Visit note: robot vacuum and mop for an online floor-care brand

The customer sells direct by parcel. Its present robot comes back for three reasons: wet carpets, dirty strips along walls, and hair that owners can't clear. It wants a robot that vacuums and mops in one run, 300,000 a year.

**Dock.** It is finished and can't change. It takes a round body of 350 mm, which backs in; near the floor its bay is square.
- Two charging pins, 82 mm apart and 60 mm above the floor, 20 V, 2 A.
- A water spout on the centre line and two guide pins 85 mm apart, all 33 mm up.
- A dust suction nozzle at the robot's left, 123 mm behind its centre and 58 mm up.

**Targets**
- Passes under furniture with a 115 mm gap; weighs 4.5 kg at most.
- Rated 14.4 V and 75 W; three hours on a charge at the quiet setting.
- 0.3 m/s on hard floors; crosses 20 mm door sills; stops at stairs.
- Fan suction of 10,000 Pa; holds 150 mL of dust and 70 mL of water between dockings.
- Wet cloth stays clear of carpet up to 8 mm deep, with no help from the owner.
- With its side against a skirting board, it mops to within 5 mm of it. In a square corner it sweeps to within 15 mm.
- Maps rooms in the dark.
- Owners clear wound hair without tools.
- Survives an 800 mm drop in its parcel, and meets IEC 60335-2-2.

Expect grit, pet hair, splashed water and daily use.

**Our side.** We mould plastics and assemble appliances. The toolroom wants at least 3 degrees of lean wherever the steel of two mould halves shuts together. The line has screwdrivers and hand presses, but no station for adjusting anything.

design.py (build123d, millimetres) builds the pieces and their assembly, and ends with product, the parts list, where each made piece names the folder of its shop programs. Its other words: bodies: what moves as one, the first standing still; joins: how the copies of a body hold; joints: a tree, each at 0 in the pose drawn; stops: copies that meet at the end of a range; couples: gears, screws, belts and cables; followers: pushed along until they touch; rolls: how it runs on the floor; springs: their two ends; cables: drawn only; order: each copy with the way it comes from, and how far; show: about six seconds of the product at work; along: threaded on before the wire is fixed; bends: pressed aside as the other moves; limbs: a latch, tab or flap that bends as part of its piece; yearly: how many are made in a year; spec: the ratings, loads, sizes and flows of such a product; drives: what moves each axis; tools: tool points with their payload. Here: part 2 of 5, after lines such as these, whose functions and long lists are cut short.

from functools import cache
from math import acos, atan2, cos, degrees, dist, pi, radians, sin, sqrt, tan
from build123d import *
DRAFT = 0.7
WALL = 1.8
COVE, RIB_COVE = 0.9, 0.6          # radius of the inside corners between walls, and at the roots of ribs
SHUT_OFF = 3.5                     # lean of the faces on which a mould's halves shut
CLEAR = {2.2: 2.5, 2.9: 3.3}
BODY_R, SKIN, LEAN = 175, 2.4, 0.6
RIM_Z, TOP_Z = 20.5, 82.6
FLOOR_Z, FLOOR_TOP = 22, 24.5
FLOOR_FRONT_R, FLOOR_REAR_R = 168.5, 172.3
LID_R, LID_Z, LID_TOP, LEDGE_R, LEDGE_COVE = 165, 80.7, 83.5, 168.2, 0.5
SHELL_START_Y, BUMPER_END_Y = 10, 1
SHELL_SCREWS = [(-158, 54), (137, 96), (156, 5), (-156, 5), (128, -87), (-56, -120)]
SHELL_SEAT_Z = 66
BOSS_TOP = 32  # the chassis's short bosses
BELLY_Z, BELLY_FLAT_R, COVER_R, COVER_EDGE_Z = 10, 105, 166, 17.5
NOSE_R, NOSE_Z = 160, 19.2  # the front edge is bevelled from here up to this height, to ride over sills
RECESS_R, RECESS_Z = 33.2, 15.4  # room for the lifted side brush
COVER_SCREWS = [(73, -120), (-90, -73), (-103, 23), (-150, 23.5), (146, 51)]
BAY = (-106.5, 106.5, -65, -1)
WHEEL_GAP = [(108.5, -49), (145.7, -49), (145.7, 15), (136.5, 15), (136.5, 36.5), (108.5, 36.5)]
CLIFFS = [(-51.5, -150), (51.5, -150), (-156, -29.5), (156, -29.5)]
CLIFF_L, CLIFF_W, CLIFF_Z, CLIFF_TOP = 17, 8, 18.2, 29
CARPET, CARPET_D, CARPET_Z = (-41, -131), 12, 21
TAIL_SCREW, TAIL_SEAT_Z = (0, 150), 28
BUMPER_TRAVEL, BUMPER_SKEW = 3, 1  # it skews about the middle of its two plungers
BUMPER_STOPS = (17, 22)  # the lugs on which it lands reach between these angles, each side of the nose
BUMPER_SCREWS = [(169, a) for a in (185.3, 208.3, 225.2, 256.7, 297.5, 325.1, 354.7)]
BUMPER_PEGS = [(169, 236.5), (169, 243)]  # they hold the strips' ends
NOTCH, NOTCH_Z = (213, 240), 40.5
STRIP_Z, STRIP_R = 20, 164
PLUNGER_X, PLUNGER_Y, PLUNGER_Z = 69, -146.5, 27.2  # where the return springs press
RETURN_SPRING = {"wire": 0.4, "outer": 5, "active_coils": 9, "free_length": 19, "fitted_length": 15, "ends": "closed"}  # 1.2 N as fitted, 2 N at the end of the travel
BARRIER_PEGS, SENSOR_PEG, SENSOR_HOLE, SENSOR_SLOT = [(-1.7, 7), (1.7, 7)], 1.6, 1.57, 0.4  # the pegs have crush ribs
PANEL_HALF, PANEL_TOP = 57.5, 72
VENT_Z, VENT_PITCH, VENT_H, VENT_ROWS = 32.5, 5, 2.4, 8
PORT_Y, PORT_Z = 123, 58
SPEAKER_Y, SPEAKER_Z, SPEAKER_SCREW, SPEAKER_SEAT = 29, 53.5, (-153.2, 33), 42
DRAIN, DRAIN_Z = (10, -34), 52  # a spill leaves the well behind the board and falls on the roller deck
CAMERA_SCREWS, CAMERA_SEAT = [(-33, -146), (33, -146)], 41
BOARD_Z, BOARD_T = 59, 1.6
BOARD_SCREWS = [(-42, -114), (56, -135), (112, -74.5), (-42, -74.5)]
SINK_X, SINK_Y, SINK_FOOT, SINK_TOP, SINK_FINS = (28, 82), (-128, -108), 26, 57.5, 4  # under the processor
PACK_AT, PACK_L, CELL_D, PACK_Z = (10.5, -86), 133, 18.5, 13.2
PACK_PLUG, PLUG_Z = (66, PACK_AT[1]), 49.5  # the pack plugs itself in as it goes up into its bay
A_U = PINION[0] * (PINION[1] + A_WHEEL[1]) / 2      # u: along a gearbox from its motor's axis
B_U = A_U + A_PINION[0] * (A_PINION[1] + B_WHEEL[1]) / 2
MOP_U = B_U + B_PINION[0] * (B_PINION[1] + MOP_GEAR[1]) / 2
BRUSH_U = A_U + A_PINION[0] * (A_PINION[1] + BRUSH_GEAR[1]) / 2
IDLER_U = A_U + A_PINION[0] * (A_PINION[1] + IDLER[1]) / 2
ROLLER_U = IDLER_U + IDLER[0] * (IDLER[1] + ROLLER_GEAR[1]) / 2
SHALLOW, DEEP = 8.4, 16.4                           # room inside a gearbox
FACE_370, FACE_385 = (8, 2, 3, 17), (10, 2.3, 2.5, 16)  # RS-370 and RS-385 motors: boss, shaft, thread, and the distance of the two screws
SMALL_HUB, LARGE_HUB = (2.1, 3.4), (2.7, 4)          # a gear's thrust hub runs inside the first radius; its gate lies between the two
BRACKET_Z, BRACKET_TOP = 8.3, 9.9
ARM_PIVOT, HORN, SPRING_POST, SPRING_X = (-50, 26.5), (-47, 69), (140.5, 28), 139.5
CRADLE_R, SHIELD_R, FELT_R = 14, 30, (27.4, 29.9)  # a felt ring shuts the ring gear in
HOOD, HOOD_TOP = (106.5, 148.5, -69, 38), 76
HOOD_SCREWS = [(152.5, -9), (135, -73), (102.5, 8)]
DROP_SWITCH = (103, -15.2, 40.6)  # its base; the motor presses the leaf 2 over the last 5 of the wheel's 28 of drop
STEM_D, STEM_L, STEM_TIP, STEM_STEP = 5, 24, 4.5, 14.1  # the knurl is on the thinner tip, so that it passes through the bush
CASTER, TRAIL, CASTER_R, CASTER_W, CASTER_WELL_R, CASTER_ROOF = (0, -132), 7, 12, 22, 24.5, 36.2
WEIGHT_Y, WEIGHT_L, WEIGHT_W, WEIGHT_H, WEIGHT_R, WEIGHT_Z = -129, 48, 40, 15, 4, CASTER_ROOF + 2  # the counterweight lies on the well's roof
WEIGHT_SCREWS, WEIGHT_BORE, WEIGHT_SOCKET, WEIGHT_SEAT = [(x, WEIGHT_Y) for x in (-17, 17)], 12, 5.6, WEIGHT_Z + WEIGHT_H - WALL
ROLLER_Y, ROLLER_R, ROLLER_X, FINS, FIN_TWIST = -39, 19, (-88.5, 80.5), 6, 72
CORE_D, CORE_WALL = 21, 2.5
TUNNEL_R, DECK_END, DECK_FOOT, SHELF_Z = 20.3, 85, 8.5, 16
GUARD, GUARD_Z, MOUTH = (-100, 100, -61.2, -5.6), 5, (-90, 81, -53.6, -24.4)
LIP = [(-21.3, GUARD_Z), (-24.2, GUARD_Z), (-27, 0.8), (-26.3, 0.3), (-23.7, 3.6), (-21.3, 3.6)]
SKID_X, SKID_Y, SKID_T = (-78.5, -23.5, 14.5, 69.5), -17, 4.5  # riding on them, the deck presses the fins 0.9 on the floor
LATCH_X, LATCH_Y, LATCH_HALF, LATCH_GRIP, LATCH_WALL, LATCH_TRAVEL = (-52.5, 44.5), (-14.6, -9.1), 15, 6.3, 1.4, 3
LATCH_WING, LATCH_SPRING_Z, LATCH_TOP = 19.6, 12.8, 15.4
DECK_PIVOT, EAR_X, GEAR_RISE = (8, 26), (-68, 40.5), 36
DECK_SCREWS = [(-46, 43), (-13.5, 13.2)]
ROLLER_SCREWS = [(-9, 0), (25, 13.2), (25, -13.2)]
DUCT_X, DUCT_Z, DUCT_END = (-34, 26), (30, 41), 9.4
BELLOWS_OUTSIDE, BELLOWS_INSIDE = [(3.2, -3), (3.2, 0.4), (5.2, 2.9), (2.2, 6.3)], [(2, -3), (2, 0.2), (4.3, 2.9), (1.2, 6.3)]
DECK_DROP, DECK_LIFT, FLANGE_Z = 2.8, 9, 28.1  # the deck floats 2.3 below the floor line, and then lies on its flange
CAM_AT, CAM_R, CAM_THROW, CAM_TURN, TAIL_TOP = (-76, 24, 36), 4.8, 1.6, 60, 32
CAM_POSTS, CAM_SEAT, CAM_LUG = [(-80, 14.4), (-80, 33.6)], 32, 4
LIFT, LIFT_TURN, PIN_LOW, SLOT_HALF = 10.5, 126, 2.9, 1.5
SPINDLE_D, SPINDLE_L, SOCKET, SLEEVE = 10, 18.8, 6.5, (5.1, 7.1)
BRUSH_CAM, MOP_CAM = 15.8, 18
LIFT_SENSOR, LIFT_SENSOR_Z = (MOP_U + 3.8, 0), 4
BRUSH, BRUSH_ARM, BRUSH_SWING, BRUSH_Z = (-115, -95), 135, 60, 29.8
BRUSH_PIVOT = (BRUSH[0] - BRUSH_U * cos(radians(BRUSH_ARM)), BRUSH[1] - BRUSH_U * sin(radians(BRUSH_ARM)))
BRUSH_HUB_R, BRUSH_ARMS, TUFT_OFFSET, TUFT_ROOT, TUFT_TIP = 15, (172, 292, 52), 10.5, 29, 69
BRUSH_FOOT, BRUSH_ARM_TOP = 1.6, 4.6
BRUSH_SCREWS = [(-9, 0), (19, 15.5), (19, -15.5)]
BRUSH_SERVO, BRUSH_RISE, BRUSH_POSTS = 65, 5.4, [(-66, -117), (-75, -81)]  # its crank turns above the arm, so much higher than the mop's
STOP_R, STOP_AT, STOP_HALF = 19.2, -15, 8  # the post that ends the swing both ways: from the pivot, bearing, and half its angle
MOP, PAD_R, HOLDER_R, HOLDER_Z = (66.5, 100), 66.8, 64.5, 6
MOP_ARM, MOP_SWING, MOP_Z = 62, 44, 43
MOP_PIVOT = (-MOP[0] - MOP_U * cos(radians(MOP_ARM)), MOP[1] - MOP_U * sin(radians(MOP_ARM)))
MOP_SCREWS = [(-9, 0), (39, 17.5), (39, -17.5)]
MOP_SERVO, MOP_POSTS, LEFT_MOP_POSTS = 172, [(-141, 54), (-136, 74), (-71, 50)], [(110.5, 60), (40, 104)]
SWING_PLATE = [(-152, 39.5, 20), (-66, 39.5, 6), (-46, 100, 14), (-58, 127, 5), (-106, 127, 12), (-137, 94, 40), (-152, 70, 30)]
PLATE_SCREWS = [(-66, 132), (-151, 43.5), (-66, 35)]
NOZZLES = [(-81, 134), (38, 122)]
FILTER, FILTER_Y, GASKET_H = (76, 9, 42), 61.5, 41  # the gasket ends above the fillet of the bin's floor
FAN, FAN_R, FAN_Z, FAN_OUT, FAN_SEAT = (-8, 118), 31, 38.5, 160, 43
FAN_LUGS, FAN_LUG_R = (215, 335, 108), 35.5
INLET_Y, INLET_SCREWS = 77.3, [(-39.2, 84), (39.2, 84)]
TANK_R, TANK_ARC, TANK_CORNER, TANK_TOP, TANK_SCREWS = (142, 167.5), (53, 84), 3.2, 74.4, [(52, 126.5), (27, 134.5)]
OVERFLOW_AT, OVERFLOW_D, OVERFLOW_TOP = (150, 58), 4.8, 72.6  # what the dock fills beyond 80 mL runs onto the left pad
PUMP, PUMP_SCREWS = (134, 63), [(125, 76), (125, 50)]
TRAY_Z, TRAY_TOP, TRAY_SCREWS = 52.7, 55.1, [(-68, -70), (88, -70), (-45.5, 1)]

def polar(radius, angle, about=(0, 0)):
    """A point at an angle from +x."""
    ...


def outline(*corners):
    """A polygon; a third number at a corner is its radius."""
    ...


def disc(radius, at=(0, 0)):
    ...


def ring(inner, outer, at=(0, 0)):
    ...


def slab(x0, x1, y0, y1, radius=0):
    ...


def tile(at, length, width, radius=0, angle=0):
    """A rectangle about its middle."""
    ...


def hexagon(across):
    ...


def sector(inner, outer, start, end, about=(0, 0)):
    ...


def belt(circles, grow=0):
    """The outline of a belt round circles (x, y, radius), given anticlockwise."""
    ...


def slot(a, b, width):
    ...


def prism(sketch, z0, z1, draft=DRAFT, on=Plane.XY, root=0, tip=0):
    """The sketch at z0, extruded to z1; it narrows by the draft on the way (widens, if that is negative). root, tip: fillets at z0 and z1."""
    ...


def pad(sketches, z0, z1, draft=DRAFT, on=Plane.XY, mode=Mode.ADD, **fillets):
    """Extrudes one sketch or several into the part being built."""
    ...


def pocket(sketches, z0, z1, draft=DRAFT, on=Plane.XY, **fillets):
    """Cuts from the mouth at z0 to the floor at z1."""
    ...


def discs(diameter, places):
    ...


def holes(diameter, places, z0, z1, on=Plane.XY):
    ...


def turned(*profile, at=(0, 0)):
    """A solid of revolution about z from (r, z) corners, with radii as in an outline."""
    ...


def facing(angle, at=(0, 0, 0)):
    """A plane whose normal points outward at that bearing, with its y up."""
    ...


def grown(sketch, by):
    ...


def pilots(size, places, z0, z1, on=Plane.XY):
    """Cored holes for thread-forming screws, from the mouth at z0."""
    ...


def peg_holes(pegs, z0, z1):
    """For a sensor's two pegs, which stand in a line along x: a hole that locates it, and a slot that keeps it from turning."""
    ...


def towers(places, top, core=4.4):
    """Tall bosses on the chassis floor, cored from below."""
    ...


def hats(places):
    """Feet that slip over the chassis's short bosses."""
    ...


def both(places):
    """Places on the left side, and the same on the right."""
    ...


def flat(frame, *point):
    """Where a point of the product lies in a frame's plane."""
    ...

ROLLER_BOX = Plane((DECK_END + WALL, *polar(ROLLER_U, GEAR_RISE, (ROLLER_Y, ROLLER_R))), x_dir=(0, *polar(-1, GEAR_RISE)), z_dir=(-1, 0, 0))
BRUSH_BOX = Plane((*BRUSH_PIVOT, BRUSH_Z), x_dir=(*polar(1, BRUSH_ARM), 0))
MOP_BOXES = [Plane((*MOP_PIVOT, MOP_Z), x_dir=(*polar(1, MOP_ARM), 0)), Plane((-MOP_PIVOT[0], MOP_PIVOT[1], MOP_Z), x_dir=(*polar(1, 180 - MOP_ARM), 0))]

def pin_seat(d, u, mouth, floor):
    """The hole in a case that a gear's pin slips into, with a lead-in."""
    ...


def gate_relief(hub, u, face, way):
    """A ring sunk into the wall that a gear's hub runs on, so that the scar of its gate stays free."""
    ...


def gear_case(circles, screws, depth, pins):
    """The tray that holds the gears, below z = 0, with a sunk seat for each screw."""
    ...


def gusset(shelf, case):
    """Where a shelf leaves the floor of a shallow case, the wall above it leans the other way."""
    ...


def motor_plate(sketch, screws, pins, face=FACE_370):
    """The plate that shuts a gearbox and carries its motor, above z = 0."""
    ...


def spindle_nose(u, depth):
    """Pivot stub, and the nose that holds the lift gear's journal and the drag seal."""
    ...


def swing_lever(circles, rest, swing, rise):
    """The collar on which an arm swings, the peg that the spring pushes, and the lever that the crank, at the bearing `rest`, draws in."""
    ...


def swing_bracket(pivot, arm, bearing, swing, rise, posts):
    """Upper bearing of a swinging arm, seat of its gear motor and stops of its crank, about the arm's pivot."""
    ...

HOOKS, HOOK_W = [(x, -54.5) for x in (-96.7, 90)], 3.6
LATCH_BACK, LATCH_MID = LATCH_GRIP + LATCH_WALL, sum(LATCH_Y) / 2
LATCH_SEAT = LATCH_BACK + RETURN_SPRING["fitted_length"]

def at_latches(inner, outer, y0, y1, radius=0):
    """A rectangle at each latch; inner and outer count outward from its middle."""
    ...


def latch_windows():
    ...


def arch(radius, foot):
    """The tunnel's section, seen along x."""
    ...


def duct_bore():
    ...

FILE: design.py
def make_roller_deck():
    rear, idle = GUARD[3], -94
    shelf = outline((-20, DECK_FOOT), (rear, DECK_FOOT), (rear - 0.15, SHELF_Z + 1.7), (-20, SHELF_Z + 2))
    flange = outline((-59, DECK_FOOT), (-59.9, 24), (-60, FLANGE_Z + 1.6), (-64.3, FLANGE_Z + 1.6), (-64.3, FLANGE_Z), (-61.55, FLANGE_Z, COVE), (-61.3, DECK_FOOT))
    with BuildPart() as room:
        pad(arch(TUNNEL_R, 5), idle, DECK_END, 0, Plane.YZ)
        pad(slab(idle + WALL, 100, -70, 0), 5, 45, mode=Mode.INTERSECT)
        fillet([edge for edge in room.faces().sort_by(Axis.X)[0].edges() if edge.center().Z > 6], COVE)
    with BuildPart() as part:
        pad([arch(TUNNEL_R + WALL, DECK_FOOT), shelf, flange], idle, DECK_END, 0, Plane.YZ)
        for corner, radius in (((-17, SHELF_Z + 2), COVE), ((-60, 26), 0.4)):  # where shelf and flange meet the tunnel
            fillet(part.edges().filter_by(Axis.X).sort_by_distance((0, *corner))[0], radius)
        pad(slab(idle, 100, -70, 0), DECK_FOOT, 45, mode=Mode.INTERSECT)
        pad(slab(-DUCT_X[1] - 2.5, -DUCT_X[0] + 2.5, DUCT_Z[0] - 2.5, DUCT_Z[1] + 2.5, 5.5), ROLLER_Y + 3, DUCT_END, 0.6, facing(90))
        pocket(slab(idle + WALL, DECK_END - 10, ROLLER_Y + TUNNEL_R + WALL + 0.2, rear - WALL), DECK_FOOT, SHELF_Z, tip=COVE)
        pocket(slab(DECK_END - 13, DECK_END + 2, DECK_SCREWS[1][0] + 2.6, rear - WALL), DECK_FOOT, SHELF_Z, tip=COVE)
        pocket(slab(DECK_END - 11, DECK_END + 1, -16.4, rear - WALL), DECK_FOOT, DECK_SCREWS[1][1] - 2.6)
        pad(slot(DECK_SCREWS[0], (DECK_SCREWS[0][0], 37), 4.8), DECK_END - 9, DECK_END, 0, Plane.YZ)
        for x in EAR_X:  # ears for the pivot pins; the right one has a tail for the lift cam
            side = [(-24, 17), (rear - 1, 17), (rear - 1, DECK_FOOT), (rear + 0.15, DECK_FOOT), (rear + 1.15, 25), (3, 25), (5, 22.6), (11, 22.6)]
            side += [(13, 27.6), (29, 28), (29, TAIL_TOP)] if x < 0 else [(11.6, 26), (11, 29.6)]
            add(prism(tile((x, 0), 3.1, 70), DECK_FOOT, 35, 0.6) & prism(outline(*side, (-24, TAIL_TOP if x < 0 else 29.6)), x - 3, x + 3, 0, Plane.YZ))
            pocket(disc(1.48, DECK_PIVOT), x - 3, x + 3, 0, Plane.YZ)
        pad(slab(idle - 5, idle + 1, -59, -55.35), SHELF_Z - 2.2, SHELF_Z + WALL)  # catch for the guard's front hook
        add([room.part, duct_bore()], mode=Mode.SUBTRACT)
        creases = ((ROLLER_Y + TUNNEL_R, DUCT_Z[0] - 2.3), (ROLLER_Y + 3, DUCT_Z[1] - 0.1), (ROLLER_Y + 6, DUCT_Z[1] - 0.4))  # where the duct meets the tunnel
        fillet([part.edges().sort_by_distance((sum(DUCT_X) / 2, *at))[0] for at in creases], RIB_COVE)
        pocket(tile((idle + 1, ROLLER_Y), 4, 14.4), DECK_FOOT, ROLLER_R + 7)  # the idle cap slides in here
        pocket(at_latches(LATCH_BACK - LATCH_TRAVEL - 2.3, LATCH_BACK + 0.2, LATCH_Y[0] - 0.4, LATCH_Y[1] + 0.4), SHELF_Z, SHELF_Z + 3, 0)  # for the latches' bolts
        pilots(2.2, DECK_SCREWS, DECK_END, DECK_END - 6.5, Plane.YZ)
    return part.part


def make_roller_plate():
    here = lambda y, z: flat(ROLLER_BOX, 0, y, z)
    lugs, axle = [here(*at) for at in DECK_SCREWS], (ROLLER_U, 0)
    end = disc(TUNNEL_R + WALL, axle) - outline(here(-70, DECK_FOOT), here(-70, -10), here(0, -10), here(0, DECK_FOOT))
    with BuildPart() as part:
        motor_plate(belt([(0, 0, 14.6), (ROLLER_U, 0, 11.4)]) + end + [slot(lug, polar(14, degrees(atan2(lug[1], lug[0] - ROLLER_U)), axle), 7) for lug in lugs],
                    ROLLER_SCREWS, [(A_U, 2), (IDLER_U, 2)], FACE_385)
        holes(CLEAR[2.2], lugs, 0, WALL)
        for u in (A_U, IDLER_U):
            gate_relief(SMALL_HUB, u, 0, 1)
        pad(disc(12.1, axle), WALL, 5.8, 0.5)
        holes(20.92, [axle], 0, 5)  # 6801 bearing, shut in between this lip and the gear's shoulder
        holes(18.6, [axle], 5, 5.8)
        pad(outline(here(-59, SHELF_Z - 1.2), here(-55.35, SHELF_Z - 1.2), here(-55.35, SHELF_Z + WALL), here(-59, SHELF_Z + WALL)), 0, -5.6)  # catch for the guard
    return part.part


def make_roller_case():
    with BuildPart() as part:
        gear_case([(0, 0, 14.8), (ROLLER_U, 0, 12.3)], ROLLER_SCREWS, SHALLOW, [(A_U, 2)])
        pad(disc(1.9, (IDLER_U, 0)) - disc(11.6, (A_U, 0)), -SHALLOW, -4.7)
        pin_seat(2, IDLER_U, -4.7, -SHALLOW - WALL)
        pad(ring(4.7, 6.1, (ROLLER_U, 0)), -SHALLOW, -4.8)  # keeps the last gear in its bearing
    return part.part


def make_roller_core():
    with BuildPart() as part:
        pad(ring(CORE_D / 2 - CORE_WALL, CORE_D / 2), 0, ROLLER_X[1] - ROLLER_X[0], 0)
    return part.part


def make_roller_fins():
    """Six chevron fins on a sleeve; along z from the idle end."""
    length, crown, count = ROLLER_X[1] - ROLLER_X[0], 6, 24
    fin = [(12.9, -1.3), (ROLLER_R - 0.05, -0.5), (ROLLER_R - 0.05, 0.5), (12.9, 1.3)]
    corners = [polar(sqrt(r * r + t * t), a + degrees(atan2(t, r))) for a in range(0, 360, 360 // FINS) for r, t in fin]
    edges = []
    for k in range(FINS):
        edges += [Edge.make_line(*corners[4 * k + j:4 * k + j + 2]) for j in range(3)]
        edges.append(Edge.make_three_point_arc(corners[4 * k + 3], polar(dist(corners[0], (0, 0)), (k + 0.5) * 360 / FINS), corners[(4 * k + 4) % len(corners)]))
    twist = lambda z: FIN_TWIST * (dist((z, 0), (length / 2, crown)) - crown) / (length / 2 - crown)
    with BuildPart() as part:
        add(Solid.make_loft([Pos(0, 0, z) * Rot(0, 0, twist(z)) * Wire(edges) for z in (length * k / count for k in range(count + 1))]))
        holes(CORE_D, [(0, 0)], -1, length + 1)
    return part.part


def make_drive_plug():
    with BuildPart() as part:
        pad(disc(7.98), 0, -10, 0.5)
        pocket(disc(6.2), -10, -2)
        pad(tile((0, 0), 6, 6, 0.8), 0, 3.2, 0.8)
        pocket(disc(1.5), -2, 1.8)
    return part.part


def make_idle_plug():
    with BuildPart() as part:
        pad(disc(7.98), 0, 10, 0.5)
        pocket(disc(6.2), 10, 2)
        pad(disc(3.2), 2, 6)
        holes(2.95, [(0, 0)], 0, 6)
    return part.part


def make_idle_cap():
    with BuildPart() as part:
        pad(tile((0, 0), 14, 14, 2), 0, 4.6, 0.5)
        holes(6.93, [(0, 0)], 0, 3)  # 683 bearing
        holes(5.4, [(0, 0)], 3, 3.5)
        pocket([disc(1.1, (x, y)) for x in (-4.4, 4.4) for y in (-4.4, 4.4)], 0, 3)
    return part.part


def hook_taper(x, y, top):
    """A hook tapers with the steel that comes through the window in front of it."""
    return prism(tile((x, y), HOOK_W, 5.2), GUARD_Z, top, SHUT_OFF)


def make_roller_guard():
    x0, x1, front, rear = GUARD
    with BuildPart() as part:
        add(Solid.make_loft([(Pos(0, 0, z) * slab(x0 + a, x1 - a, front + a / 2, rear - a, 11 - a)).outer_wire() for z, a in ((GUARD_Z, 4), (DECK_FOOT - 1, 0.1), (DECK_FOOT, 0))], True))
        pocket(slab(x0 + 2, x1 - 2, front + 1.7, rear - 2, 9), DECK_FOOT, GUARD_Z + 1.6, 25, tip=COVE)
        pocket(slab(*MOUTH, 0.5), GUARD_Z, DECK_FOOT, 0)
        pocket([slab(x - 0.3, x + 0.3, -70, 0) for x in (-92, 87)], GUARD_Z, GUARD_Z + 0.3, 0)
        # seats of the two latches: a back wall, pads for their wings, a pocket for the spring, and two pegs by which the guard hangs on each
        back, inside = LATCH_Y[0] - 0.2, rear - WALL - 0.2
        pad(at_latches(-LATCH_SEAT - 1, LATCH_WING + 1, back - 1, inside), GUARD_Z + 1, DECK_FOOT, 0)
        seats = zip(at_latches(-LATCH_SEAT - 1.5, LATCH_WING + 1.4, back - 1.5, back), at_latches(-LATCH_SEAT - 1.5, -LATCH_SEAT, back, inside), at_latches(-LATCH_SEAT, -LATCH_WING - 0.4, LATCH_Y[1] + 0.15, inside))
        pad([wall + end + side for wall, end, side in seats], GUARD_Z + 1, LATCH_TOP, 0.5)
        pocket(latch_windows(), GUARD_Z, DECK_FOOT, 0.5)
        for inner in (LATCH_WALL - LATCH_HALF + 0.2, LATCH_BACK + 0.2):
            pad(at_latches(inner, inner + 2.5, back - 0.5, LATCH_Y[1] - 0.6), GUARD_Z + LATCH_WALL + 0.2, 10, 0)
        pocket([outline((x - side * 21.5, -14), (x - side * 21.5, -10), (x - side * 25.5, -12)) for x, side in zip(LATCH_X, (-1, 1))], GUARD_Z, GUARD_Z + 0.3, 0)  # arrows
        for x, y in HOOKS:  # the front edge is tucked in by these, and swings out of them once the latches are pinched
            hook = outline((y - 0.55, GUARD_Z + 1.2), (y + 1.15, GUARD_Z + 1.2), (y + 0.85, 20.8), (y - 0.6, 20.8), (y - 1.6, SHELF_Z + 2.9), (y - 1.6, SHELF_Z + 2.55), (y - 0.67, SHELF_Z + 1.8))
            add(prism(hook, x - 3, x + 3, 0, Plane.YZ) & hook_taper(x, y, 21))
            add(prism(slab(x - 3, x + 3, y - 3, y - 0.55), GUARD_Z, DECK_FOOT, 0) & hook_taper(x, y, 21), mode=Mode.SUBTRACT)
        pad([tile((x, rear - WALL - 0.9), 10, 1.4) for x in (-82, -4, 72)], GUARD_Z + 1, 12)  # they keep the hooks engaged
        pad(tile((-92.3, ROLLER_Y), 2, 10), GUARD_Z + 1, ROLLER_R - 7)  # holds the idle cap up and in
        pad(tile((-95.5, ROLLER_Y), WALL, 10), GUARD_Z + 1, ROLLER_R - 2)
    return part.part


@cache
def make_left_latch():
    """A slider with a notch for the finger; +x is outward, and its bolt lies just over the deck's roof."""
    half, grip, back, wall, rear = LATCH_HALF, LATCH_GRIP, LATCH_BACK, LATCH_WALL, GUARD[3] - 0.1
    wing, roof, bolt = DECK_FOOT + 0.2, 10.6, SHELF_Z + 2
    under = [(grip, roof), (grip, GUARD_Z), (half, GUARD_Z), (half, wing), (LATCH_WING, wing), (LATCH_WING, wing + wall), (half - wall, wing + wall), (half - wall, GUARD_Z + wall), (back, GUARD_Z + wall)]
    over = [(back, bolt), (back + 2.2, bolt), (back + 2.2, bolt + 0.6), (back - 0.3, bolt + 3), (back - 2, bolt + 3), (back - 2, roof + wall), (-grip, roof + wall), (-grip, LATCH_TOP), (-back, LATCH_TOP)]
    with BuildPart() as part:
        pad(outline(*under, *over, *[(-x, z) for x, z in reversed(under)]), -LATCH_Y[1], -LATCH_Y[0], 0.5, Plane.XZ)
        pad([slab(side * grip, side * half, GUARD_Z, DECK_FOOT - 0.2) for side in (-1, 1)], -LATCH_Y[1], -rear, 0.5, Plane.XZ)
        pocket(outline((rear - 3.9, GUARD_Z), (rear + 0.1, GUARD_Z), (rear + 0.1, DECK_FOOT - 1)), -half, half, 0, Plane.YZ)  # the guard's bevel runs on
        pad(tile((-back - 3, LATCH_SPRING_Z), 6.4, 3.4), -LATCH_MID - 0.8, -LATCH_MID + 0.8, 0, Plane.XZ)  # spigot for the spring
    return part.part


def make_right_latch():
    return mirror(make_left_latch(), Plane.YZ)


def rim_loft(sections):
    """A solid through outlines of the duct's mouth: (so much larger, at that height)."""
    width, height = DUCT_X[1] - DUCT_X[0], DUCT_Z[1] - DUCT_Z[0]
    return Solid.make_loft([(Pos(0, 0, z) * tile((0, 0), width + 2 * grow, height + 2 * grow, 3 + grow)).outer_wire() for grow, z in sections], True)


def make_duct_seal():
    """A bellows of one fold between the floating deck and the bin, about the mouth of the duct."""
    with BuildPart() as part:
        add(rim_loft(BELLOWS_OUTSIDE))
        add(rim_loft(BELLOWS_INSIDE), mode=Mode.SUBTRACT)
    return part.part


def make_front_flap():
    x0, x1 = MOUTH[:2]
    with BuildPart() as part:
        pad(outline((-59, GUARD_Z), (-59, 4), (-55, 4), (-51.4, 3.3), (-51.2, 4.2), (-54.6, GUARD_Z)), x0, x1, 0, Plane.YZ)
        pocket([slab(x - 0.5, x + 0.5, -57.5, -49) for x in (x0 + (x1 - x0) * k / 6 for k in range(1, 6))], 1, 6, 0)
    return part.part


def make_rear_lip():
    with BuildPart() as part:
        pad(outline(*LIP), *MOUTH[:2], 0, Plane.YZ)
    return part.part


def make_lift_cam():
    """An eccentric about the gear motor's shaft; its high side is +y."""
    with BuildPart() as part:
        pad(disc(CAM_R, (0, CAM_THROW)), 0, 5, 0)
        pad(disc(3.1) + slab(0, 10, -CAM_LUG / 2, CAM_LUG / 2), 0, -1.6, 0)  # this lug ends the half turn both ways
        pocket(disc(CAM_R - 1.4, (0, CAM_THROW)) - disc(3), 5, 1.8)
        pocket(disc(1.46) & slab(-2, 2, -2, 0.96), -1.6, 5, 0)  # N20 D shaft
    return part.part


def make_lift_bracket():
    """Seat of the lift's gear motor, with two ledges for the cam's lug."""
    x, y, z = CAM_AT
    with BuildPart() as part:
        pad(slab(y - 13, y + 13, z - 5.4, z + 5.4, 1), x, x + 1.6, 0, Plane.YZ)
        pad([tile((y + side * 8.6, z - CAM_LUG / 2 - 1), 3.4, 2) for side in (-1, 1)], x + 1.6, x + 4.6, 0, Plane.YZ)
        pad([tile((at[1], CAM_SEAT + 1), 6, 2) for at in CAM_POSTS], x, x - 7.5, 0.5, Plane.YZ)
        holes(CLEAR[2.2], CAM_POSTS, CAM_SEAT, CAM_SEAT + 2)
        holes(4.2, [(y, z)], x, x + 1.6, Plane.YZ)  # N20 boss and screws
        holes(1.8, [(y + side * 4.5, z) for side in (-1, 1)], x, x + 1.6, Plane.YZ)
    return part.part


# ---------------------------------------------------------------- side brush

BRUSH_CIRCLES = [(0, 0, 14.6), (BRUSH_U, 0, 19)]
BRUSH_STOP, BRUSH_SEAT = polar(STOP_R, STOP_AT, BRUSH_PIVOT), BRUSH_Z + BRUSH_RISE + BRACKET_Z


def brush_rim(inner, outer=168):
    """The piece of the arm that shuts the bumper's notch."""
    return sector(inner, outer, 218 - BRUSH_ARM, 235 - BRUSH_ARM, flat(BRUSH_BOX, 0, 0, 0))


def make_brush_case():
    foot = -SHALLOW - WALL
    with BuildPart() as part:
        pad(brush_rim(162), foot, foot + WALL, 0)
        pad(brush_rim(166.4), foot + WALL, 0)
        gear_case(BRUSH_CIRCLES, BRUSH_SCREWS, SHALLOW, [(A_U, 2)])
        gusset(brush_rim(162), belt(BRUSH_CIRCLES) + disc(4.1, BRUSH_SCREWS[1]))
        gate_relief(SMALL_HUB, A_U, -SHALLOW, -1)
        spindle_nose(BRUSH_U, SHALLOW)
        pad(ring(16, 18.4, (BRUSH_U, 0)), foot, foot - 0.4, 0)
    return part.part

def make_brush_plate():
    hub, rest = (BRUSH_U, 0), BRUSH_SERVO - BRUSH_ARM
    with BuildPart() as part:
        motor_plate(belt(BRUSH_CIRCLES) + brush_rim(162), BRUSH_SCREWS, [(A_U, 2)])
        pad(brush_rim(166.4), WALL, 8.4)
        add(prism(brush_rim(166.4), WALL, 8.4, root=COVE) & prism(brush_rim(162), WALL, 8.4, 0))
        roof = BRUSH_CAM + 0.3 - SHALLOW
        pad(disc(10.4, hub), WALL, roof + RIB_COVE + WALL, root=COVE, tip=RIB_COVE + WALL)  # tower over the lift cam
        pocket(disc(8.66, hub), 0, roof + RIB_COVE, 0.5, tip=RIB_COVE)
        pad(ring(SLEEVE[0], SLEEVE[0] + 1.3, hub), roof + RIB_COVE, roof, 0)  # the cam runs on this ring, inside the scar of its gate
        swing_lever(BRUSH_CIRCLES, rest, BRUSH_SWING, BRUSH_RISE)
        home, out = STOP_AT + STOP_HALF - BRUSH_ARM, STOP_AT - STOP_HALF - BRUSH_SWING - BRUSH_ARM
        pad([sector(14, STOP_R + 0.2, home, home + 25), sector(14, STOP_R + 0.2, out - 14, out)], 0, WALL, 0)  # they meet the post at the ends of the swing
    return part.part


def make_brush_bracket():
    return swing_bracket(BRUSH_PIVOT, BRUSH_ARM, BRUSH_SERVO, BRUSH_SWING, BRUSH_RISE, BRUSH_POSTS + [BRUSH_STOP])


@cache
def make_tuft():
    """A fan of nylon bristles, as it lies in the arm that points to +x."""
    count, droop, level = 5, 3.3, (BRUSH_FOOT + BRUSH_ARM_TOP) / 2
    length = TUFT_TIP - TUFT_ROOT
    root = lambda k: 3.6 * (k / count - 0.5)
    tip = lambda k: 10 * ((k + 0.5) / count - 0.5)
    fan = [(-1, root(0))]
    for k in range(count):
        reach = length - (k * 7 % 3) * 0.7
        fan += [(reach, tip(k) - 0.8), (reach, tip(k) + 0.8), (14, root(k + 1) * 1.6) if k < count - 1 else (-1, root(count))]
    with BuildPart() as part:
        pad(slab(TUFT_ROOT - 9, TUFT_ROOT + 1, TUFT_OFFSET - 1.6, TUFT_OFFSET + 1.6), level - 0.65, level + 0.7, 0)
        pad(outline(*fan), -0.75, 0.75, 0, Plane((TUFT_ROOT + 1.2, TUFT_OFFSET, level), x_dir=(cos(radians(droop)), 0, -sin(radians(droop))), z_dir=(sin(radians(droop)), 0, cos(radians(droop)))))
    return part.part


def make_side_brush():
    """Hub and arms about the spindle, on the floor."""
    seat = BRUSH_Z - SHALLOW + 0.2 + PIN_LOW - SPINDLE_L - 0.3  # like the pads, it seats on its magnet
    arm = outline((3, TUFT_OFFSET - 3.4), (TUFT_ROOT, TUFT_OFFSET - 2.7), (TUFT_ROOT, TUFT_OFFSET + 2.7), (18, TUFT_OFFSET + 2.7, 20), (3, TUFT_OFFSET + 1.2))
    with BuildPart() as part:
        add(turned((0, BRUSH_FOOT - 0.1), (BRUSH_HUB_R - 0.2, BRUSH_FOOT - 0.1, 2.5), (BRUSH_HUB_R, BRUSH_ARM_TOP), (BRUSH_HUB_R - 0.05, 8.6), (BRUSH_HUB_R - 1.5, 8.6), (BRUSH_HUB_R - 1.8, 4), (5.5, 4), (5.3, seat), (0, seat)))
        pad([Rot(0, 0, a) * arm - disc(BRUSH_HUB_R - 2.5) for a in BRUSH_ARMS], BRUSH_ARM_TOP, BRUSH_FOOT, 4)
        pad(Rot(0, 0, BRUSH_ARM) * hexagon(SOCKET - 0.05), seat, seat + 8, 0.5)
        holes(3.94, [(0, 0)], seat - 2.7, seat + 8)  # a steel pin draws the magnet and stiffens the stem
        add([Rot(0, 0, a) * make_tuft() for a in BRUSH_ARMS], mode=Mode.SUBTRACT)
    return part.part


# ---------------------------------------------------------------- mops

MOP_CIRCLES = [(0, 0, 14.6), (MOP_U, 0, 21.4)]
MOP_PINS = [(A_U, 2), (B_U, 3)]


@cache
def make_mop_case():
    with BuildPart() as part:
        gear_case(MOP_CIRCLES, MOP_SCREWS, DEEP, [])
        for (u, d), top, hub in zip(MOP_PINS, (-8.45, 0.3 - DEEP), (SMALL_HUB, LARGE_HUB)):  # the gears lie on these bosses
            pad(disc(2.8, (u, 0)), -DEEP, top)
            gate_relief(hub, u, top, -1)
            pin_seat(d, u, top, -DEEP - WALL)
        spindle_nose(MOP_U, DEEP)
    return part.part


def mop_plate(sketch):
    hub = (MOP_U, 0)
    motor_plate(sketch, MOP_SCREWS, MOP_PINS)
    pad(ring(1.49, 3, (B_U, 0)), 0, -3.55, 0)
    pad(disc(14.7, hub), 0, -3.2, root=COVE)
    pad(disc(14.7, hub), WALL, LIFT_SENSOR_Z, root=COVE)
    holes(25.92, [hub], -3.2, 1.8)  # 6803 bearing
    holes(23, [hub], 1.8, 2.3)
    holes(4.9, [LIFT_SENSOR], 2.3, LIFT_SENSOR_Z)


def make_right_mop_plate():
    with BuildPart() as part:
        mop_plate(belt(MOP_CIRCLES))
        swing_lever(MOP_CIRCLES, MOP_SERVO - MOP_ARM, MOP_SWING, 0)
    return part.part


def make_left_mop_plate():
    ears = [flat(MOP_BOXES[1], *at, 0) for at in LEFT_MOP_POSTS]
    with BuildPart() as part:
        mop_plate(belt(MOP_CIRCLES) + [slot(ear, hub, 8) for ear, hub in zip(ears, ((0, 0), (MOP_U, 0)))])
        holes(CLEAR[2.2], ears, 0, WALL)
    return part.part


def make_mop_bracket():
    return swing_bracket(MOP_PIVOT, MOP_ARM, MOP_SERVO, MOP_SWING, 0, MOP_POSTS)


@cache
def make_pad_holder():
    """About its stem, on the floor."""
    top, seat = HOLDER_Z + 2.2, MOP_Z - DEEP + 0.2 + PIN_LOW - SPINDLE_L - 0.3  # it seats on the magnet, not on this shoulder
    with BuildPart() as part:
        add(turned((0, 4.2), (3.6, 4.2), (7, 2.4), (17.3, 2.4, 0.8), (17.5, HOLDER_Z), (HOLDER_R, HOLDER_Z), (HOLDER_R - 0.1, top + 0.8), (HOLDER_R - 1.7, top + 0.8), (HOLDER_R - 1.8, top),
                   (15.8, top), (15.6, 4.2), (7.4, 4.2), (4.9, 5.6), (4.8, seat), (0, seat)))
        pad([tile(polar(39.5, a), 45.4, 1.2, angle=a) for a in range(12, 372, 60)], top - 0.1, top + 1.2, 3)
        pad([tile(polar(10.3, a), 12, 1.2, angle=a) for a in range(12, 372, 60)], 4.2, top - 0.4, 1.5)
        pad(hexagon(SOCKET - 0.05), seat, seat + 8, 0.5)
        holes(3.94, [(0, 0)], seat - 3.7, seat + 8)  # a steel pin draws the magnet and stiffens the neck
        pocket([sector(31, 40.5, a + 15, a + 45) for a in range(0, 360, 60)] + [sector(31, 40.5, a - 6, a + 6) for a in range(0, 360, 60)], HOLDER_Z, top + 2, 0)
        pocket([tile(polar(60, a), 7, 1.5, 0.6, a + 58) for a in range(2, 362, 10)], HOLDER_Z, top + 2, 0)
    return part.part


def fringe(radius, loops, depth):
    """The edge of a pile of loops."""
    wave = lambda k: depth * (0.15 + 0.35 * (k * 7 % 5) / 4)
    return [p for k in range(loops) for p in (polar(radius - depth, 360 * k / loops), polar(radius - wave(k), 360 * (k + 0.25) / loops), polar(radius - wave(k), 360 * (k + 0.75) / loops))]


# Die-cut pieces: outline, holes, thickness
box_corners = lambda w, h, r: [(-w / 2, -h / 2, r), (w / 2, -h / 2, r), (w / 2, h / 2, r), (-w / 2, h / 2, r)]
CUT = {
    "inner_hook_ring": (59, [38], 1),
    "outer_hook_ring": (112, [96], 1),
    "pad_backing": (126, [35.4], 1),
    "inner_pile": (77, [35.4], 4),
    "outer_pile": (117, [78.4], 4),
    "pad_border": (fringe(PAD_R, 72, 2.4), [118.4], 4),  # its loops are combed in so that the two pads clear each other
    "wheel_felt": (2 * FELT_R[1], [2 * FELT_R[0]], 1.2),
    "filter_seal": (box_corners(75, 47, 3), [box_corners(62, 34, 2)], 4),
    "port_seal": (box_corners(36, 27, 4), [box_corners(26, 19, 2)], 4.5),
    "fan_seal": (38, [26], 3),
    "filter_gasket": (box_corners(FILTER[0] - 0.4, GASKET_H, 1), [box_corners(FILTER[0] - 8, GASKET_H - 8, 1)], 3),
    "bin_seal": (box_corners(107.7, 57.7, 5.3), [box_corners(99.7, 49.7, 2.7)], 3),
    "bin_flap": (box_corners(24, 17, 2), [], 1),  # bonded along its front edge, it swings out through the port seal
    "inlet_flap": (box_corners(64, 16.5, 2), [], 0.5),  # bonded along its top inside the bin: the air opens it, and it keeps the dirt in
    "skid": (box_corners(8, 6.5, 0.6), [], SKID_T),
}


@cache
def die_cut(name):
    edge, windows, thickness = CUT[name]
    shape = lambda e: outline(*e) if isinstance(e, list) else disc(e / 2)
    with BuildPart() as part:
        pad(shape(edge), 0, thickness, 0)
        for window in windows:
            pocket(shape(window), 0, thickness, 0)
    return part.part


def make_inner_hook_ring():
    return die_cut("inner_hook_ring")


def make_outer_hook_ring():
    return die_cut("outer_hook_ring")


def make_pad_backing():
    return die_cut("pad_backing")


def make_inner_pile():
    return die_cut("inner_pile")


def make_outer_pile():
    return die_cut("outer_pile")


def make_pad_border():
    return die_cut("pad_border")


def make_wheel_felt():
    return die_cut("wheel_felt")


def make_filter_seal():
    return die_cut("filter_seal")


def make_port_seal():
    return die_cut("port_seal")


def make_fan_seal():
    return die_cut("fan_seal")


def make_filter_gasket():
    return die_cut("filter_gasket")


def make_bin_seal():
    return die_cut("bin_seal")


def make_bin_flap():
    return die_cut("bin_flap")


def make_inlet_flap():
    return die_cut("inlet_flap")


def make_skid():
    return die_cut("skid")


# ---------------------------------------------------------------- chassis

def rim_plan(front, rear):
    """The body's plan: a smaller radius behind the bumper, a larger one at the rear, and a bevel between."""
    a, b = (sqrt(front ** 2 - 9), 3), (sqrt(rear ** 2 - SHELL_START_Y ** 2), SHELL_START_Y)
    flip = lambda p: (-p[0], p[1])
    return Face(Wire.combine([Edge.make_three_point_arc(flip(a), (0, -front), a), Edge.make_line(a, b),
                              Edge.make_three_point_arc(b, (0, rear), flip(b)), Edge.make_line(flip(b), flip(a))])[0])


def cliff_tiles(grow):
    return [tile(at, CLIFF_L + 2 * grow, CLIFF_W + 2 * grow, CLIFF_W / 2 + grow - 0.4, degrees(atan2(at[1], at[0])) + 90) for at in CLIFFS]


def passage(at, length, width, top, angle=0):
    """The room under a roof of that length and width. Its steel comes through a window in the floor, and leans on all sides."""
    ease = 2 * (top - FLOOR_Z) * tan(radians(SHUT_OFF))
    return prism(tile(at, length + ease, width + ease, angle=angle), FLOOR_Z, top, SHUT_OFF)


ARCH_W = 3  # the arches over the pivot pins, which lie on the floor: place, and the pin's diameter
ARCHES = [(at, 4) for at in both([(x, ARM_PIVOT[0]) for x in (107.5, 146.7)])] + [((x + side * 3.15, DECK_PIVOT[0]), 3) for x in EAR_X for side in (-1, 1)]


def chassis_passages():
    """Under the arches, and for the bumper's two springs."""
    return [passage(at, ARCH_W, d - 0.08, FLOOR_TOP + d + 0.1) for at, d in ARCHES] + [passage(at, 6.1, 5.1, 29.9, 90) for at in both([(PLUNGER_X, PLUNGER_Y + 6.45)])]


def bumper_relief(at, width, ahead=0):
    """A slot for a boss of the bumper, as it slides and skews."""
    (x, y), skew = polar(*at), radians(BUMPER_SKEW)
    extra = max(abs(x) * skew - BUMPER_TRAVEL / 2, 0)
    return slot((x, y - extra - ahead), (x, y + BUMPER_TRAVEL + extra), width + 2 * abs(y - PLUNGER_Y) * skew)


OVERFLOW = polar(*OVERFLOW_AT)
FAN_POSTS = [polar(FAN_LUG_R, a, FAN) for a in FAN_LUGS]
SHORT_BOSSES = both(HOOD_SCREWS) + PLATE_SCREWS + INLET_SCREWS + PUMP_SCREWS
belly = lambda at: BELLY_Z + (COVER_EDGE_Z - BELLY_Z) * (max(dist(at, (0, 0)) - BELLY_FLAT_R, 0) / (COVER_R - BELLY_FLAT_R)) ** 2
cover_seat = lambda at: round(max(belly(at), RECESS_Z if dist(at, BRUSH) < RECESS_R + 5 else 11) + 2.8, 1)


def make_chassis():
    """Carries every module."""
    pack = (PACK_AT[0] - PACK_L / 2 - 1, PACK_AT[0] + PACK_L / 2 + 1, PACK_AT[1] - CELL_D - 0.9, PACK_AT[1] + CELL_D + 0.7)
    bay_roof = PACK_Z + 2 * CELL_D + 0.3
    with BuildPart() as part:
        pad(rim_plan(FLOOR_FRONT_R, FLOOR_REAR_R), FLOOR_Z, FLOOR_TOP, 0)
        # bulkheads, stiffening ribs and the well of the bin
        pad([sector(158.2, 161, 301, 327), sector(168, 170.8, 6, 32), sector(168, 170.8, 146, 158)], FLOOR_TOP, 73, 0.5, root=COVE)
        pad([slab(79, 104, -67.4, -65), slab(-104, -58, -67.4, -65)], FLOOR_TOP, TRAY_Z, 0.5, root=RIB_COVE)
        pad([slab(57, 100, y, y + 1.8) for y in (20, 29)], FLOOR_TOP, 38, root=RIB_COVE)
        pad([slab(-57.6, -55.2, 38, 61.5), slab(55.2, 57.6, 19, 35)] + [slab(x - 7, x + 7, 75.2, 77.6) for x in (-45, 45)], FLOOR_TOP, 72, 0.5, root=RIB_COVE)
        pad([slab(-54, -44, 12.4, 14.8), slab(44, 52, 12.4, 14.8)], FLOOR_TOP, 29, root=RIB_COVE)
        add(prism(slab(-31.1, 31.1, INLET_Y + 0.2, INLET_Y + 2), FLOOR_TOP, 30, root=RIB_COVE) & prism(slab(-31.1, 31.1, INLET_Y + 0.2, INLET_Y + 3), FLOOR_TOP, 30, 0))  # backs the filter seal's lower side
        pad(slab(SINK_X[0] - 1.7, SINK_X[1] + 1.7, SINK_Y[0] - 1.7, SINK_Y[1] + 1.2) - slab(SINK_X[0] - 0.2, SINK_X[1] + 0.2, SINK_Y[0] - 0.2, SINK_Y[1] + 2), FLOOR_TOP, 31.6, 0.5, root=RIB_COVE)  # fence round the heat sink
        pad([slab(x - 0.8, x + 0.8, SINK_Y[0] - 1, SINK_Y[1] + 1.2) for x in (SINK_X[0] + 4, SINK_X[1] - 3)], FLOOR_TOP, SINK_FOOT, 0)
        pad([slab(-95, 95, y, y + 1.8) for y in (15.5, 20.5)], FLOOR_Z, 15.5, root=RIB_COVE)
        pad([slab(x, x + 1.8, -112, -67) for x in (94, 102)], FLOOR_Z, 18, root=RIB_COVE)
        # wells that open downward
        pad([slab(pack[0] - WALL, pack[1] + WALL, pack[2] - WALL, pack[3] + WALL, 3)], FLOOR_TOP, bay_roof + 2.2, root=RIB_COVE)
        pad(disc(CASTER_WELL_R + 1.5, CASTER), FLOOR_TOP, CASTER_ROOF + 2, root=COVE)
        pad(disc(4.7, CASTER), CASTER_ROOF + 2, 50, root=COVE)
        pad(cliff_tiles(1.5) + [disc(CARPET_D / 2 + WALL, CARPET)], FLOOR_TOP, CLIFF_TOP, root=RIB_COVE)
        pocket(slab(*pack, 1.6), FLOOR_Z, bay_roof, tip=COVE)
        pocket(disc(CASTER_WELL_R - 0.4, CASTER), FLOOR_Z, CASTER_ROOF, tip=COVE)
        pocket(disc(STEM_D / 2 + 0.18, CASTER), CASTER_ROOF, 50, 0.5)
        pocket(cliff_tiles(0.1) + [disc(CARPET_D / 2 + 0.1, CARPET)], FLOOR_Z, CLIFF_TOP, 0.5)
        pocket(tile(PACK_PLUG, 14.2, 7.2, 0.5), bay_roof, bay_roof + 3, 0)
        # bosses
        pad(discs(10.6, SHELL_SCREWS[:2]), FLOOR_TOP, SHELL_SEAT_Z, 0.6)  # on the rim
        pad(discs(10.6, SHELL_SCREWS[2:]), FLOOR_TOP, SHELL_SEAT_Z, 0.6, root=COVE)
        pocket(discs(7.6, SHELL_SCREWS), FLOOR_Z, SHELL_SEAT_Z - 2, 0.6)
        holes(CLEAR[2.9], SHELL_SCREWS, SHELL_SEAT_Z - 2, SHELL_SEAT_Z)
        pad(disc(5.4, TAIL_SCREW), FLOOR_TOP, TAIL_SEAT_Z + 2, root=RIB_COVE)
        pocket(disc(3.8, TAIL_SCREW), FLOOR_Z, TAIL_SEAT_Z)
        holes(CLEAR[2.9], [TAIL_SCREW], TAIL_SEAT_Z, TAIL_SEAT_Z + 2)
        pad(discs(6.2, SHORT_BOSSES), FLOOR_TOP, BOSS_TOP)
        pilots(2.9, SHORT_BOSSES, BOSS_TOP, FLOOR_Z + 1.4)
        for at in COVER_SCREWS:
            pad(disc(3.2, at), FLOOR_Z, cover_seat(at) + WALL)
            top = max(cover_seat(at) + 10.4, FLOOR_TOP)
            if top > FLOOR_TOP:
                pad(disc(3.2, at), FLOOR_TOP, top)
            pilots(2.9, [at], cover_seat(at) + WALL, top)
        towers(BOARD_SCREWS[:3], BOARD_Z)
        pad(disc(2.6, BOARD_SCREWS[3]), bay_roof + 2.2, BOARD_Z)
        pilots(2.2, BOARD_SCREWS[3:], BOARD_Z, BOARD_Z - 6)
        pad(discs(WEIGHT_SOCKET - 0.4, WEIGHT_SCREWS), WEIGHT_Z, WEIGHT_SEAT - 0.2)  # a little short, so that the screws draw the counterweight onto the roof
        pilots(2.2, WEIGHT_SCREWS, WEIGHT_SEAT - 0.2, WEIGHT_SEAT - 7)
        pocket(discs(2.6, WEIGHT_SCREWS), CASTER_ROOF, WEIGHT_SEAT - 8.5)
        towers(CAMERA_SCREWS, CAMERA_SEAT)
        towers(BRUSH_POSTS, BRUSH_SEAT)
        towers(LEFT_MOP_POSTS + FAN_POSTS, FAN_SEAT)
        towers([SPEAKER_SCREW], SPEAKER_SEAT)
        towers(TANK_SCREWS, TANK_TOP, 5.4)
        towers(TRAY_SCREWS, TRAY_Z)
        pad(discs(8.2, both([SPRING_POST])), FLOOR_TOP, HORN[1] - 5, root=0.4)
        pocket(discs(4.8, both([SPRING_POST])), FLOOR_Z, HORN[1] - 7)
        pad(discs(4.1, both([SPRING_POST])), HORN[1] - 5, HOOD_TOP - 2.4, 0.5)
        # openings for the roller deck and the wheels, and their pivots
        pocket(outline((-94.6, -63), (87.4, -63), (93, -60.6), (93, -53), (97.6, -53), (97.6, -1), (84, -1), (84, -5), (-94.6, -5), (-94.6, -32), (-99.6, -32), (-99.6, -60.6), (-94.6, -60.6)),
               FLOOR_Z, FLOOR_TOP, 0)
        gap = [(109, -55.3), (145.2, -55.3), (145.2, 15), (135.9, 15), (135.9, 36), (109, 36)]
        pocket([outline(*gap), outline(*[(-x, y) for x, y in gap])], FLOOR_Z, FLOOR_TOP, 0)
        for side in (-1, 1):
            x, y, z = DROP_SWITCH
            pad(outline(*[(side * (x + a), y + b) for a, b in ((-4.7, -8), (-2.9, -8), (-2.9, 0), (2.9, 0), (2.9, 2), (-4.7, 2))]), FLOOR_TOP, z + 2, 0.5, root=RIB_COVE)
            pad(tile((side * x, y - 3.5), 1.8, 9), FLOOR_TOP, z - 6.4)
        pocket([slab(x - 1.65, x + 1.65, -6, 14) for x in EAR_X], FLOOR_Z, FLOOR_TOP, 0)
        add([prism(tile(at, ARCH_W, d + 4.4), FLOOR_TOP, FLOOR_TOP + d + 2.2) for at, d in ARCHES])
        pad(discs(5.2, CAM_POSTS), FLOOR_TOP, CAM_SEAT)
        pilots(2.2, CAM_POSTS, CAM_SEAT, CAM_SEAT - 6)
        # bumper: lugs that take a collision, reliefs for its screws, slots that guide its plungers, and troughs for its springs
        wall = BODY_R - SKIN - (FLOOR_TOP - RIM_Z) * tan(radians(LEAN))
        pad([sector(FLOOR_FRONT_R, wall, *sorted(270 + side * a for a in BUMPER_STOPS), (0, BUMPER_TRAVEL)) for side in (-1, 1)], FLOOR_Z, FLOOR_TOP, 0)
        reliefs = [bumper_relief(at, 8.2, 30 * (at[1] < NOTCH[0])) for at in BUMPER_SCREWS] + [bumper_relief(BUMPER_PEGS[1], 6)]
        pocket(reliefs, FLOOR_Z, FLOOR_TOP, 0)
        pocket(reliefs, FLOOR_TOP, CLIFF_TOP, -0.5)
        for x in (-PLUNGER_X, PLUNGER_X):
            mouth, end = PLUNGER_Y + BUMPER_TRAVEL + 0.4, PLUNGER_Y + RETURN_SPRING["fitted_length"]
            pad(slab(x - 4.5, x + 4.5, mouth, end + 2), FLOOR_TOP, 31.6)
            pocket([slab(x - 2.75, x + 2.75, PLUNGER_Y + 9.4, end)], 31.6, FLOOR_TOP, 0.5)
            pocket(slab(x - 3.2, x + 3.2, PLUNGER_Y - 2, mouth), FLOOR_Z, FLOOR_TOP, 0)
            peg_holes([(x + a, PLUNGER_Y + b) for a, b in BARRIER_PEGS], 29.9, 31.6)
        add(chassis_passages(), mode=Mode.SUBTRACT)
        # side brush: a way out through the rim, and a dropped shelf under the pivot
        way = disc(16.6, BRUSH_PIVOT) + belt([(*BRUSH_PIVOT, 16), (*BRUSH, 21)]) + disc(6, tuple(BRUSH_BOX.from_local_coords((*BRUSH_SCREWS[2], 0)))[:2])
        pocket(way + sector(150, 172, NOTCH[0] - 0.8, 233) + sector(163, 172, 208, 214) + sector(161, 172, 232, NOTCH[1] + 2) + sector(10, 20.4, 200, 325, BRUSH_PIVOT), FLOOR_Z, FLOOR_TOP, 0)
        pad(sector(2, 19, -30, 60, BRUSH_PIVOT) + disc(5, BRUSH_PIVOT), BRUSH_Z - SHALLOW - WALL - 2.3, BRUSH_Z - SHALLOW - WALL - 0.3, 0)
        pad(sector(16.6, 19, -30, 60, BRUSH_PIVOT), BRUSH_Z - SHALLOW - WALL - 0.3, FLOOR_Z, 0)
        holes(5.2, [BRUSH_PIVOT], 16, FLOOR_Z)
        pad(disc(2.7, BRUSH_STOP), FLOOR_Z, BRUSH_SEAT, 0.5)
        pilots(2.2, [BRUSH_STOP], BRUSH_SEAT, BRUSH_SEAT - 12)
        # mops: the swing plate's opening, the left drive's seats, and the water nozzles
        pocket(outline(*SWING_PLATE), FLOOR_Z, FLOOR_TOP, 0)
        holes(18.4, [MOP], FLOOR_Z, FLOOR_TOP)
        holes(5.2, [(-MOP_PIVOT[0], MOP_PIVOT[1])], FLOOR_Z, FLOOR_TOP)
        pad(discs(3.6, NOZZLES), FLOOR_TOP, 31)
        pocket(discs(1.4, NOZZLES), FLOOR_Z, 31, 0.5)
        holes(OVERFLOW_D + 2.6, [OVERFLOW], FLOOR_Z, FLOOR_TOP)
        # underside at the tail: the guide that the dock takes
        guide = [(-25, 170.4), (-15.5, 163, 9), (-14, 139, 7), (14, 139, 7), (15.5, 163, 9), (25, 170.4)]
        inside = [(22.3, 170.4), (13.9, 163.8, 10.6), (12.5, 140.6, 5.4), (-12.5, 140.6, 5.4), (-13.9, 163.8, 10.6), (-22.3, 170.4)]
        pad(outline(*guide, *inside), FLOOR_Z, FLOOR_Z - WALL, 0)
        pad(tile((0, 163.5), 17.4, 10.9, 1.5), FLOOR_TOP, 27.5, root=RIB_COVE)
        pocket(tile((0, 163.5), 14, 7.5, 0.6), FLOOR_Z, 25.6)
    return part.part


def make_harness_tray():
    """Keeps the cables off the moving roller deck."""
    plan = outline((-80, -75, 3), (-59, -75, 3), (-59, -68), (80, -68), (80, -75, 3), (92, -75, 3), (92, -63, 3), (72, -63), (72, -23, 5), (29, -23, 5), (29, 11, 5), (-80, 11, 5))
    with BuildPart() as part:
        pad(plan, TRAY_Z, TRAY_TOP, 0)
        pad([slab(-72, 20, y, y + 1.6) for y in (-28, -8, 8)] + [slab(x, x + 1.6, -62, 9) for x in (-72, -34, 19)], TRAY_TOP, TRAY_TOP + 2.5)
        holes(CLEAR[2.2], TRAY_SCREWS, TRAY_Z, TRAY_TOP)
        holes(4.8, TRAY_SCREWS, TRAY_Z + 2, TRAY_TOP)
        holes(7, [DRAIN], TRAY_Z, TRAY_TOP)
    return part.part


def make_swing_plate():
    """The floor under the right mop: it carries the arm's pivot and has a curved slot for the spindle."""
    ends = [polar(MOP_U, MOP_ARM + a, MOP_PIVOT) for a in (0, MOP_SWING)]
    plate = grown(outline(*SWING_PLATE), -0.2)
    with BuildPart() as part:
        pad(plate, FLOOR_Z, FLOOR_TOP, 0)
        pocket(sector(MOP_U - 9.3, MOP_U + 9.3, MOP_ARM, MOP_ARM + MOP_SWING, MOP_PIVOT) + discs(18.6, ends), FLOOR_Z, FLOOR_TOP, 0)
        holes(5.2, [MOP_PIVOT], FLOOR_Z, FLOOR_TOP)
        pad(discs(5.2, MOP_POSTS), FLOOR_TOP, MOP_Z + BRACKET_Z, 0.5)
        pilots(2.2, MOP_POSTS, MOP_Z + BRACKET_Z, MOP_Z - 6)
        pad([slot(at, polar(*way, at), 3.4) for at, way in zip(PLATE_SCREWS, ((6.6, 270), (9, 40), (9, 110)))], FLOOR_TOP, 29)
        hats(PLATE_SCREWS)
    return part.part


def dish(up):
    """The belly's outer face, or a face so far above it."""
    rim = (FLOOR_REAR_R + 0.6, belly((FLOOR_REAR_R + 0.6, 0)) + up)
    edges = [Edge.make_line((0, BELLY_Z + up), (BELLY_FLAT_R, BELLY_Z + up)), Edge.make_three_point_arc((BELLY_FLAT_R, BELLY_Z + up), (140, belly((140, 0)) + up), rim),
             *Wire.make_polygon([rim, (rim[0], 23), (0, 23), (0, BELLY_Z + up)], close=False).edges()]
    bowl = Rot(0, 0, 90) * Solid.revolve(Plane.XZ.from_local_coords(Face(Wire.combine(edges)[0])), 360, Axis.Z)
    bowl -= prism(outline((18, 9.6 + up), (30, 12 + up), (120, 12 + up), (120, 5), (18, 5)), -180, 180, 0, Plane.YZ)
    floor = [(*polar(BRUSH_U, BRUSH_ARM + BRUSH_SWING, BRUSH_PIVOT), RECESS_R), (-84, -102, 13), (-81, -85, 10), (*BRUSH, RECESS_R), (-130, -71, 9)]
    blend = ((0, 0), (2.5, 0.4), (5, 1.7), (7.5, 3.7), (10, 5.8))  # so far out, so far down
    return bowl - Solid.make_loft([(Pos(0, 0, RECESS_Z - drop + min(up, WALL)) * belt(floor, wide + up / 4)).outer_wire() for wide, drop in blend])


TAIL = outline((-190, 82), (-150, 37.5, 30), (-137, 31), (-110, 28.5), (-33, 28.5, 62), (0, 70, 13), (33, 28.5, 62), (100, 28.5, 66), (130, 68.5, 6), (190, 107), (190, 190), (-190, 190))
GAPS = [outline(*[(side * x, y, 1.5) for x, y in WHEEL_GAP]) for side in (-1, 1)] + [slab(*BAY, 12)]

def cover_room():
    """The inside of the bottom cover, between its rims, bosses and ribs."""
    with BuildPart() as room:
        add(dish(2.3))
        pad(disc(180) - (disc(FLOOR_REAR_R - WALL) + slab(-180, 180, -180, 3)), 5, 24, 0, mode=Mode.SUBTRACT)
        pocket(grown(TAIL, WALL), FLOOR_Z + 1, 5, -3)
        pocket([grown(gap, 1.5) for gap in GAPS], 5, 24)
        pocket(disc(CASTER_WELL_R + 1.7, CASTER), 5, 24)
        add(turned((0, 9), (25.8, 9), (25.8, 12), (19, 14.4), (0, 14.4), at=(0, CASTER[1] + 7)), mode=Mode.SUBTRACT)
        add(turned((0, 9), (14.5, 9), (14.5, 15.8), (10.3, 15.8), (7.9, CARPET_Z), (0, CARPET_Z), at=CARPET), mode=Mode.SUBTRACT)
        for at in COVER_SCREWS:
            pocket(disc(5.8, at), 9, cover_seat(at) + WALL)
        pocket([slab(x - 0.7, x + 0.7, PACK_AT[1] - 16, PACK_AT[1] + 16) for x in (-35, 10, 55)], 9, PACK_Z, 0)  # the pack lies on these ribs
        pocket(slab(-106, 106, 8, 9.2), 9, 17)
        pad([tile((side * 138, ARM_PIVOT[0]), 21, 6) for side in (-1, 1)], 19.4, 23, 0)  # for the arms' knuckles
    return room.part


def make_bottom_cover():
    brush, room = disc(20.5, BRUSH) + outline((-128, -79.5), (-140, -89), (-160, -96), (-130, -136), (-112, -120), (-100, -108)), cover_room()
    with BuildPart() as part:
        add(dish(0))
        pad(rim_plan(COVER_R, FLOOR_REAR_R), FLOOR_Z, 5, mode=Mode.INTERSECT)
        pocket(TAIL, FLOOR_Z + 1, 5, -3)
        add(room, mode=Mode.SUBTRACT)
        pocket(GAPS, 5, 24)
        pocket(disc(CASTER_WELL_R, CASTER), 5, 24)
        add(turned((0, 9), (25, 9), (18, 12.7), (0, 12.7), at=(0, CASTER[1] + 7)), mode=Mode.SUBTRACT)
        add(turned((0, 9), (13, 9), (13, 14), (8.7, 14), (6.1, CARPET_Z + 0.1), (0, CARPET_Z + 0.1), at=CARPET), mode=Mode.SUBTRACT)
        pocket([brush, sector(163, 170, 225, 254), sector(BRUSH_U - BRUSH_HUB_R - 0.6, 30, 160, 200, BRUSH_PIVOT)], 5, 24, 0)
        add(swept(outline((NOSE_R, belly((NOSE_R, 0)) - 0.1), (COVER_R + 0.1, NOSE_Z), (COVER_R + 0.1, BELLY_Z), (NOSE_R, BELLY_Z)), 181, 359), mode=Mode.SUBTRACT)
        pocket(cliff_tiles(2.6), 14, STRIP_Z, 20)
        pocket(slab(-53, 53, -102.5, -67.5, 4), 9, BELLY_Z + 0.4, 0)  # recess for the rating label
        for at in COVER_SCREWS:
            pocket(disc(4.1, at), 9, cover_seat(at))
            holes(CLEAR[2.9], [at], 9, 24)
    return part.part


# ---------------------------------------------------------------- upper shell and top

def side_at(z, depth=0):
    """The radius of the body's side at that height."""
    return BODY_R - depth - (z - RIM_Z) * tan(radians(LEAN))


def rim_section(depth, ledge):
    """The side wall with its rounded shoulder and the ledge round the lid."""
    return outline((side_at(RIM_Z), RIM_Z), (side_at(TOP_Z), TOP_Z, 3.2), (LEDGE_R, TOP_Z), (LEDGE_R, ledge), (side_at(ledge, depth + 0.6), ledge), (side_at(ledge - 0.6, depth), ledge - 0.6), (side_at(RIM_Z, depth), RIM_Z))


def swept(section, start, end):
    return Rot(0, 0, start) * Solid.revolve(Plane.XZ.from_local_coords(section), end - start, Axis.Z)


def vent_rows(x0, x1, rows=VENT_ROWS):
    """Slots seen from the rear, between two values of x."""
    return [slab(-x1, -x0, z - VENT_H / 2, z + VENT_H / 2, VENT_H / 2 - 0.1) for z in (VENT_Z + VENT_PITCH * k for k in range(rows))]


def exhaust_slots():
    return [prism(row, 180, 139, 0, facing(90)) for x in ((-79, -63.5), (-97, -82)) for row in vent_rows(*x)]


def speaker_slots():
    return [prism(tile((-SPEAKER_Y, SPEAKER_Z + 3 * k), 12 - 3 * abs(k), 1.4, 0.6), 180, 167, 0, facing(180)) for k in range(-2, 3)]


def port_hole():
    return prism(tile((PORT_Y, PORT_Z), 16, 20, 3), 180, 108, 0.6, facing(0))


def port_outline(grow=0):
    return tile((PORT_Y, PORT_Z - 2), 29 + 2 * grow, 35 + 2 * grow, 4 + grow)


def panel_outline(grow=0):
    half, ease = PANEL_HALF + grow, (PANEL_TOP - RIM_Z) * tan(radians(DRAFT))
    return outline((-half, RIM_Z), (half, RIM_Z), (half - ease, PANEL_TOP + grow, 6 + grow), (ease - half, PANEL_TOP + grow, 6 + grow))
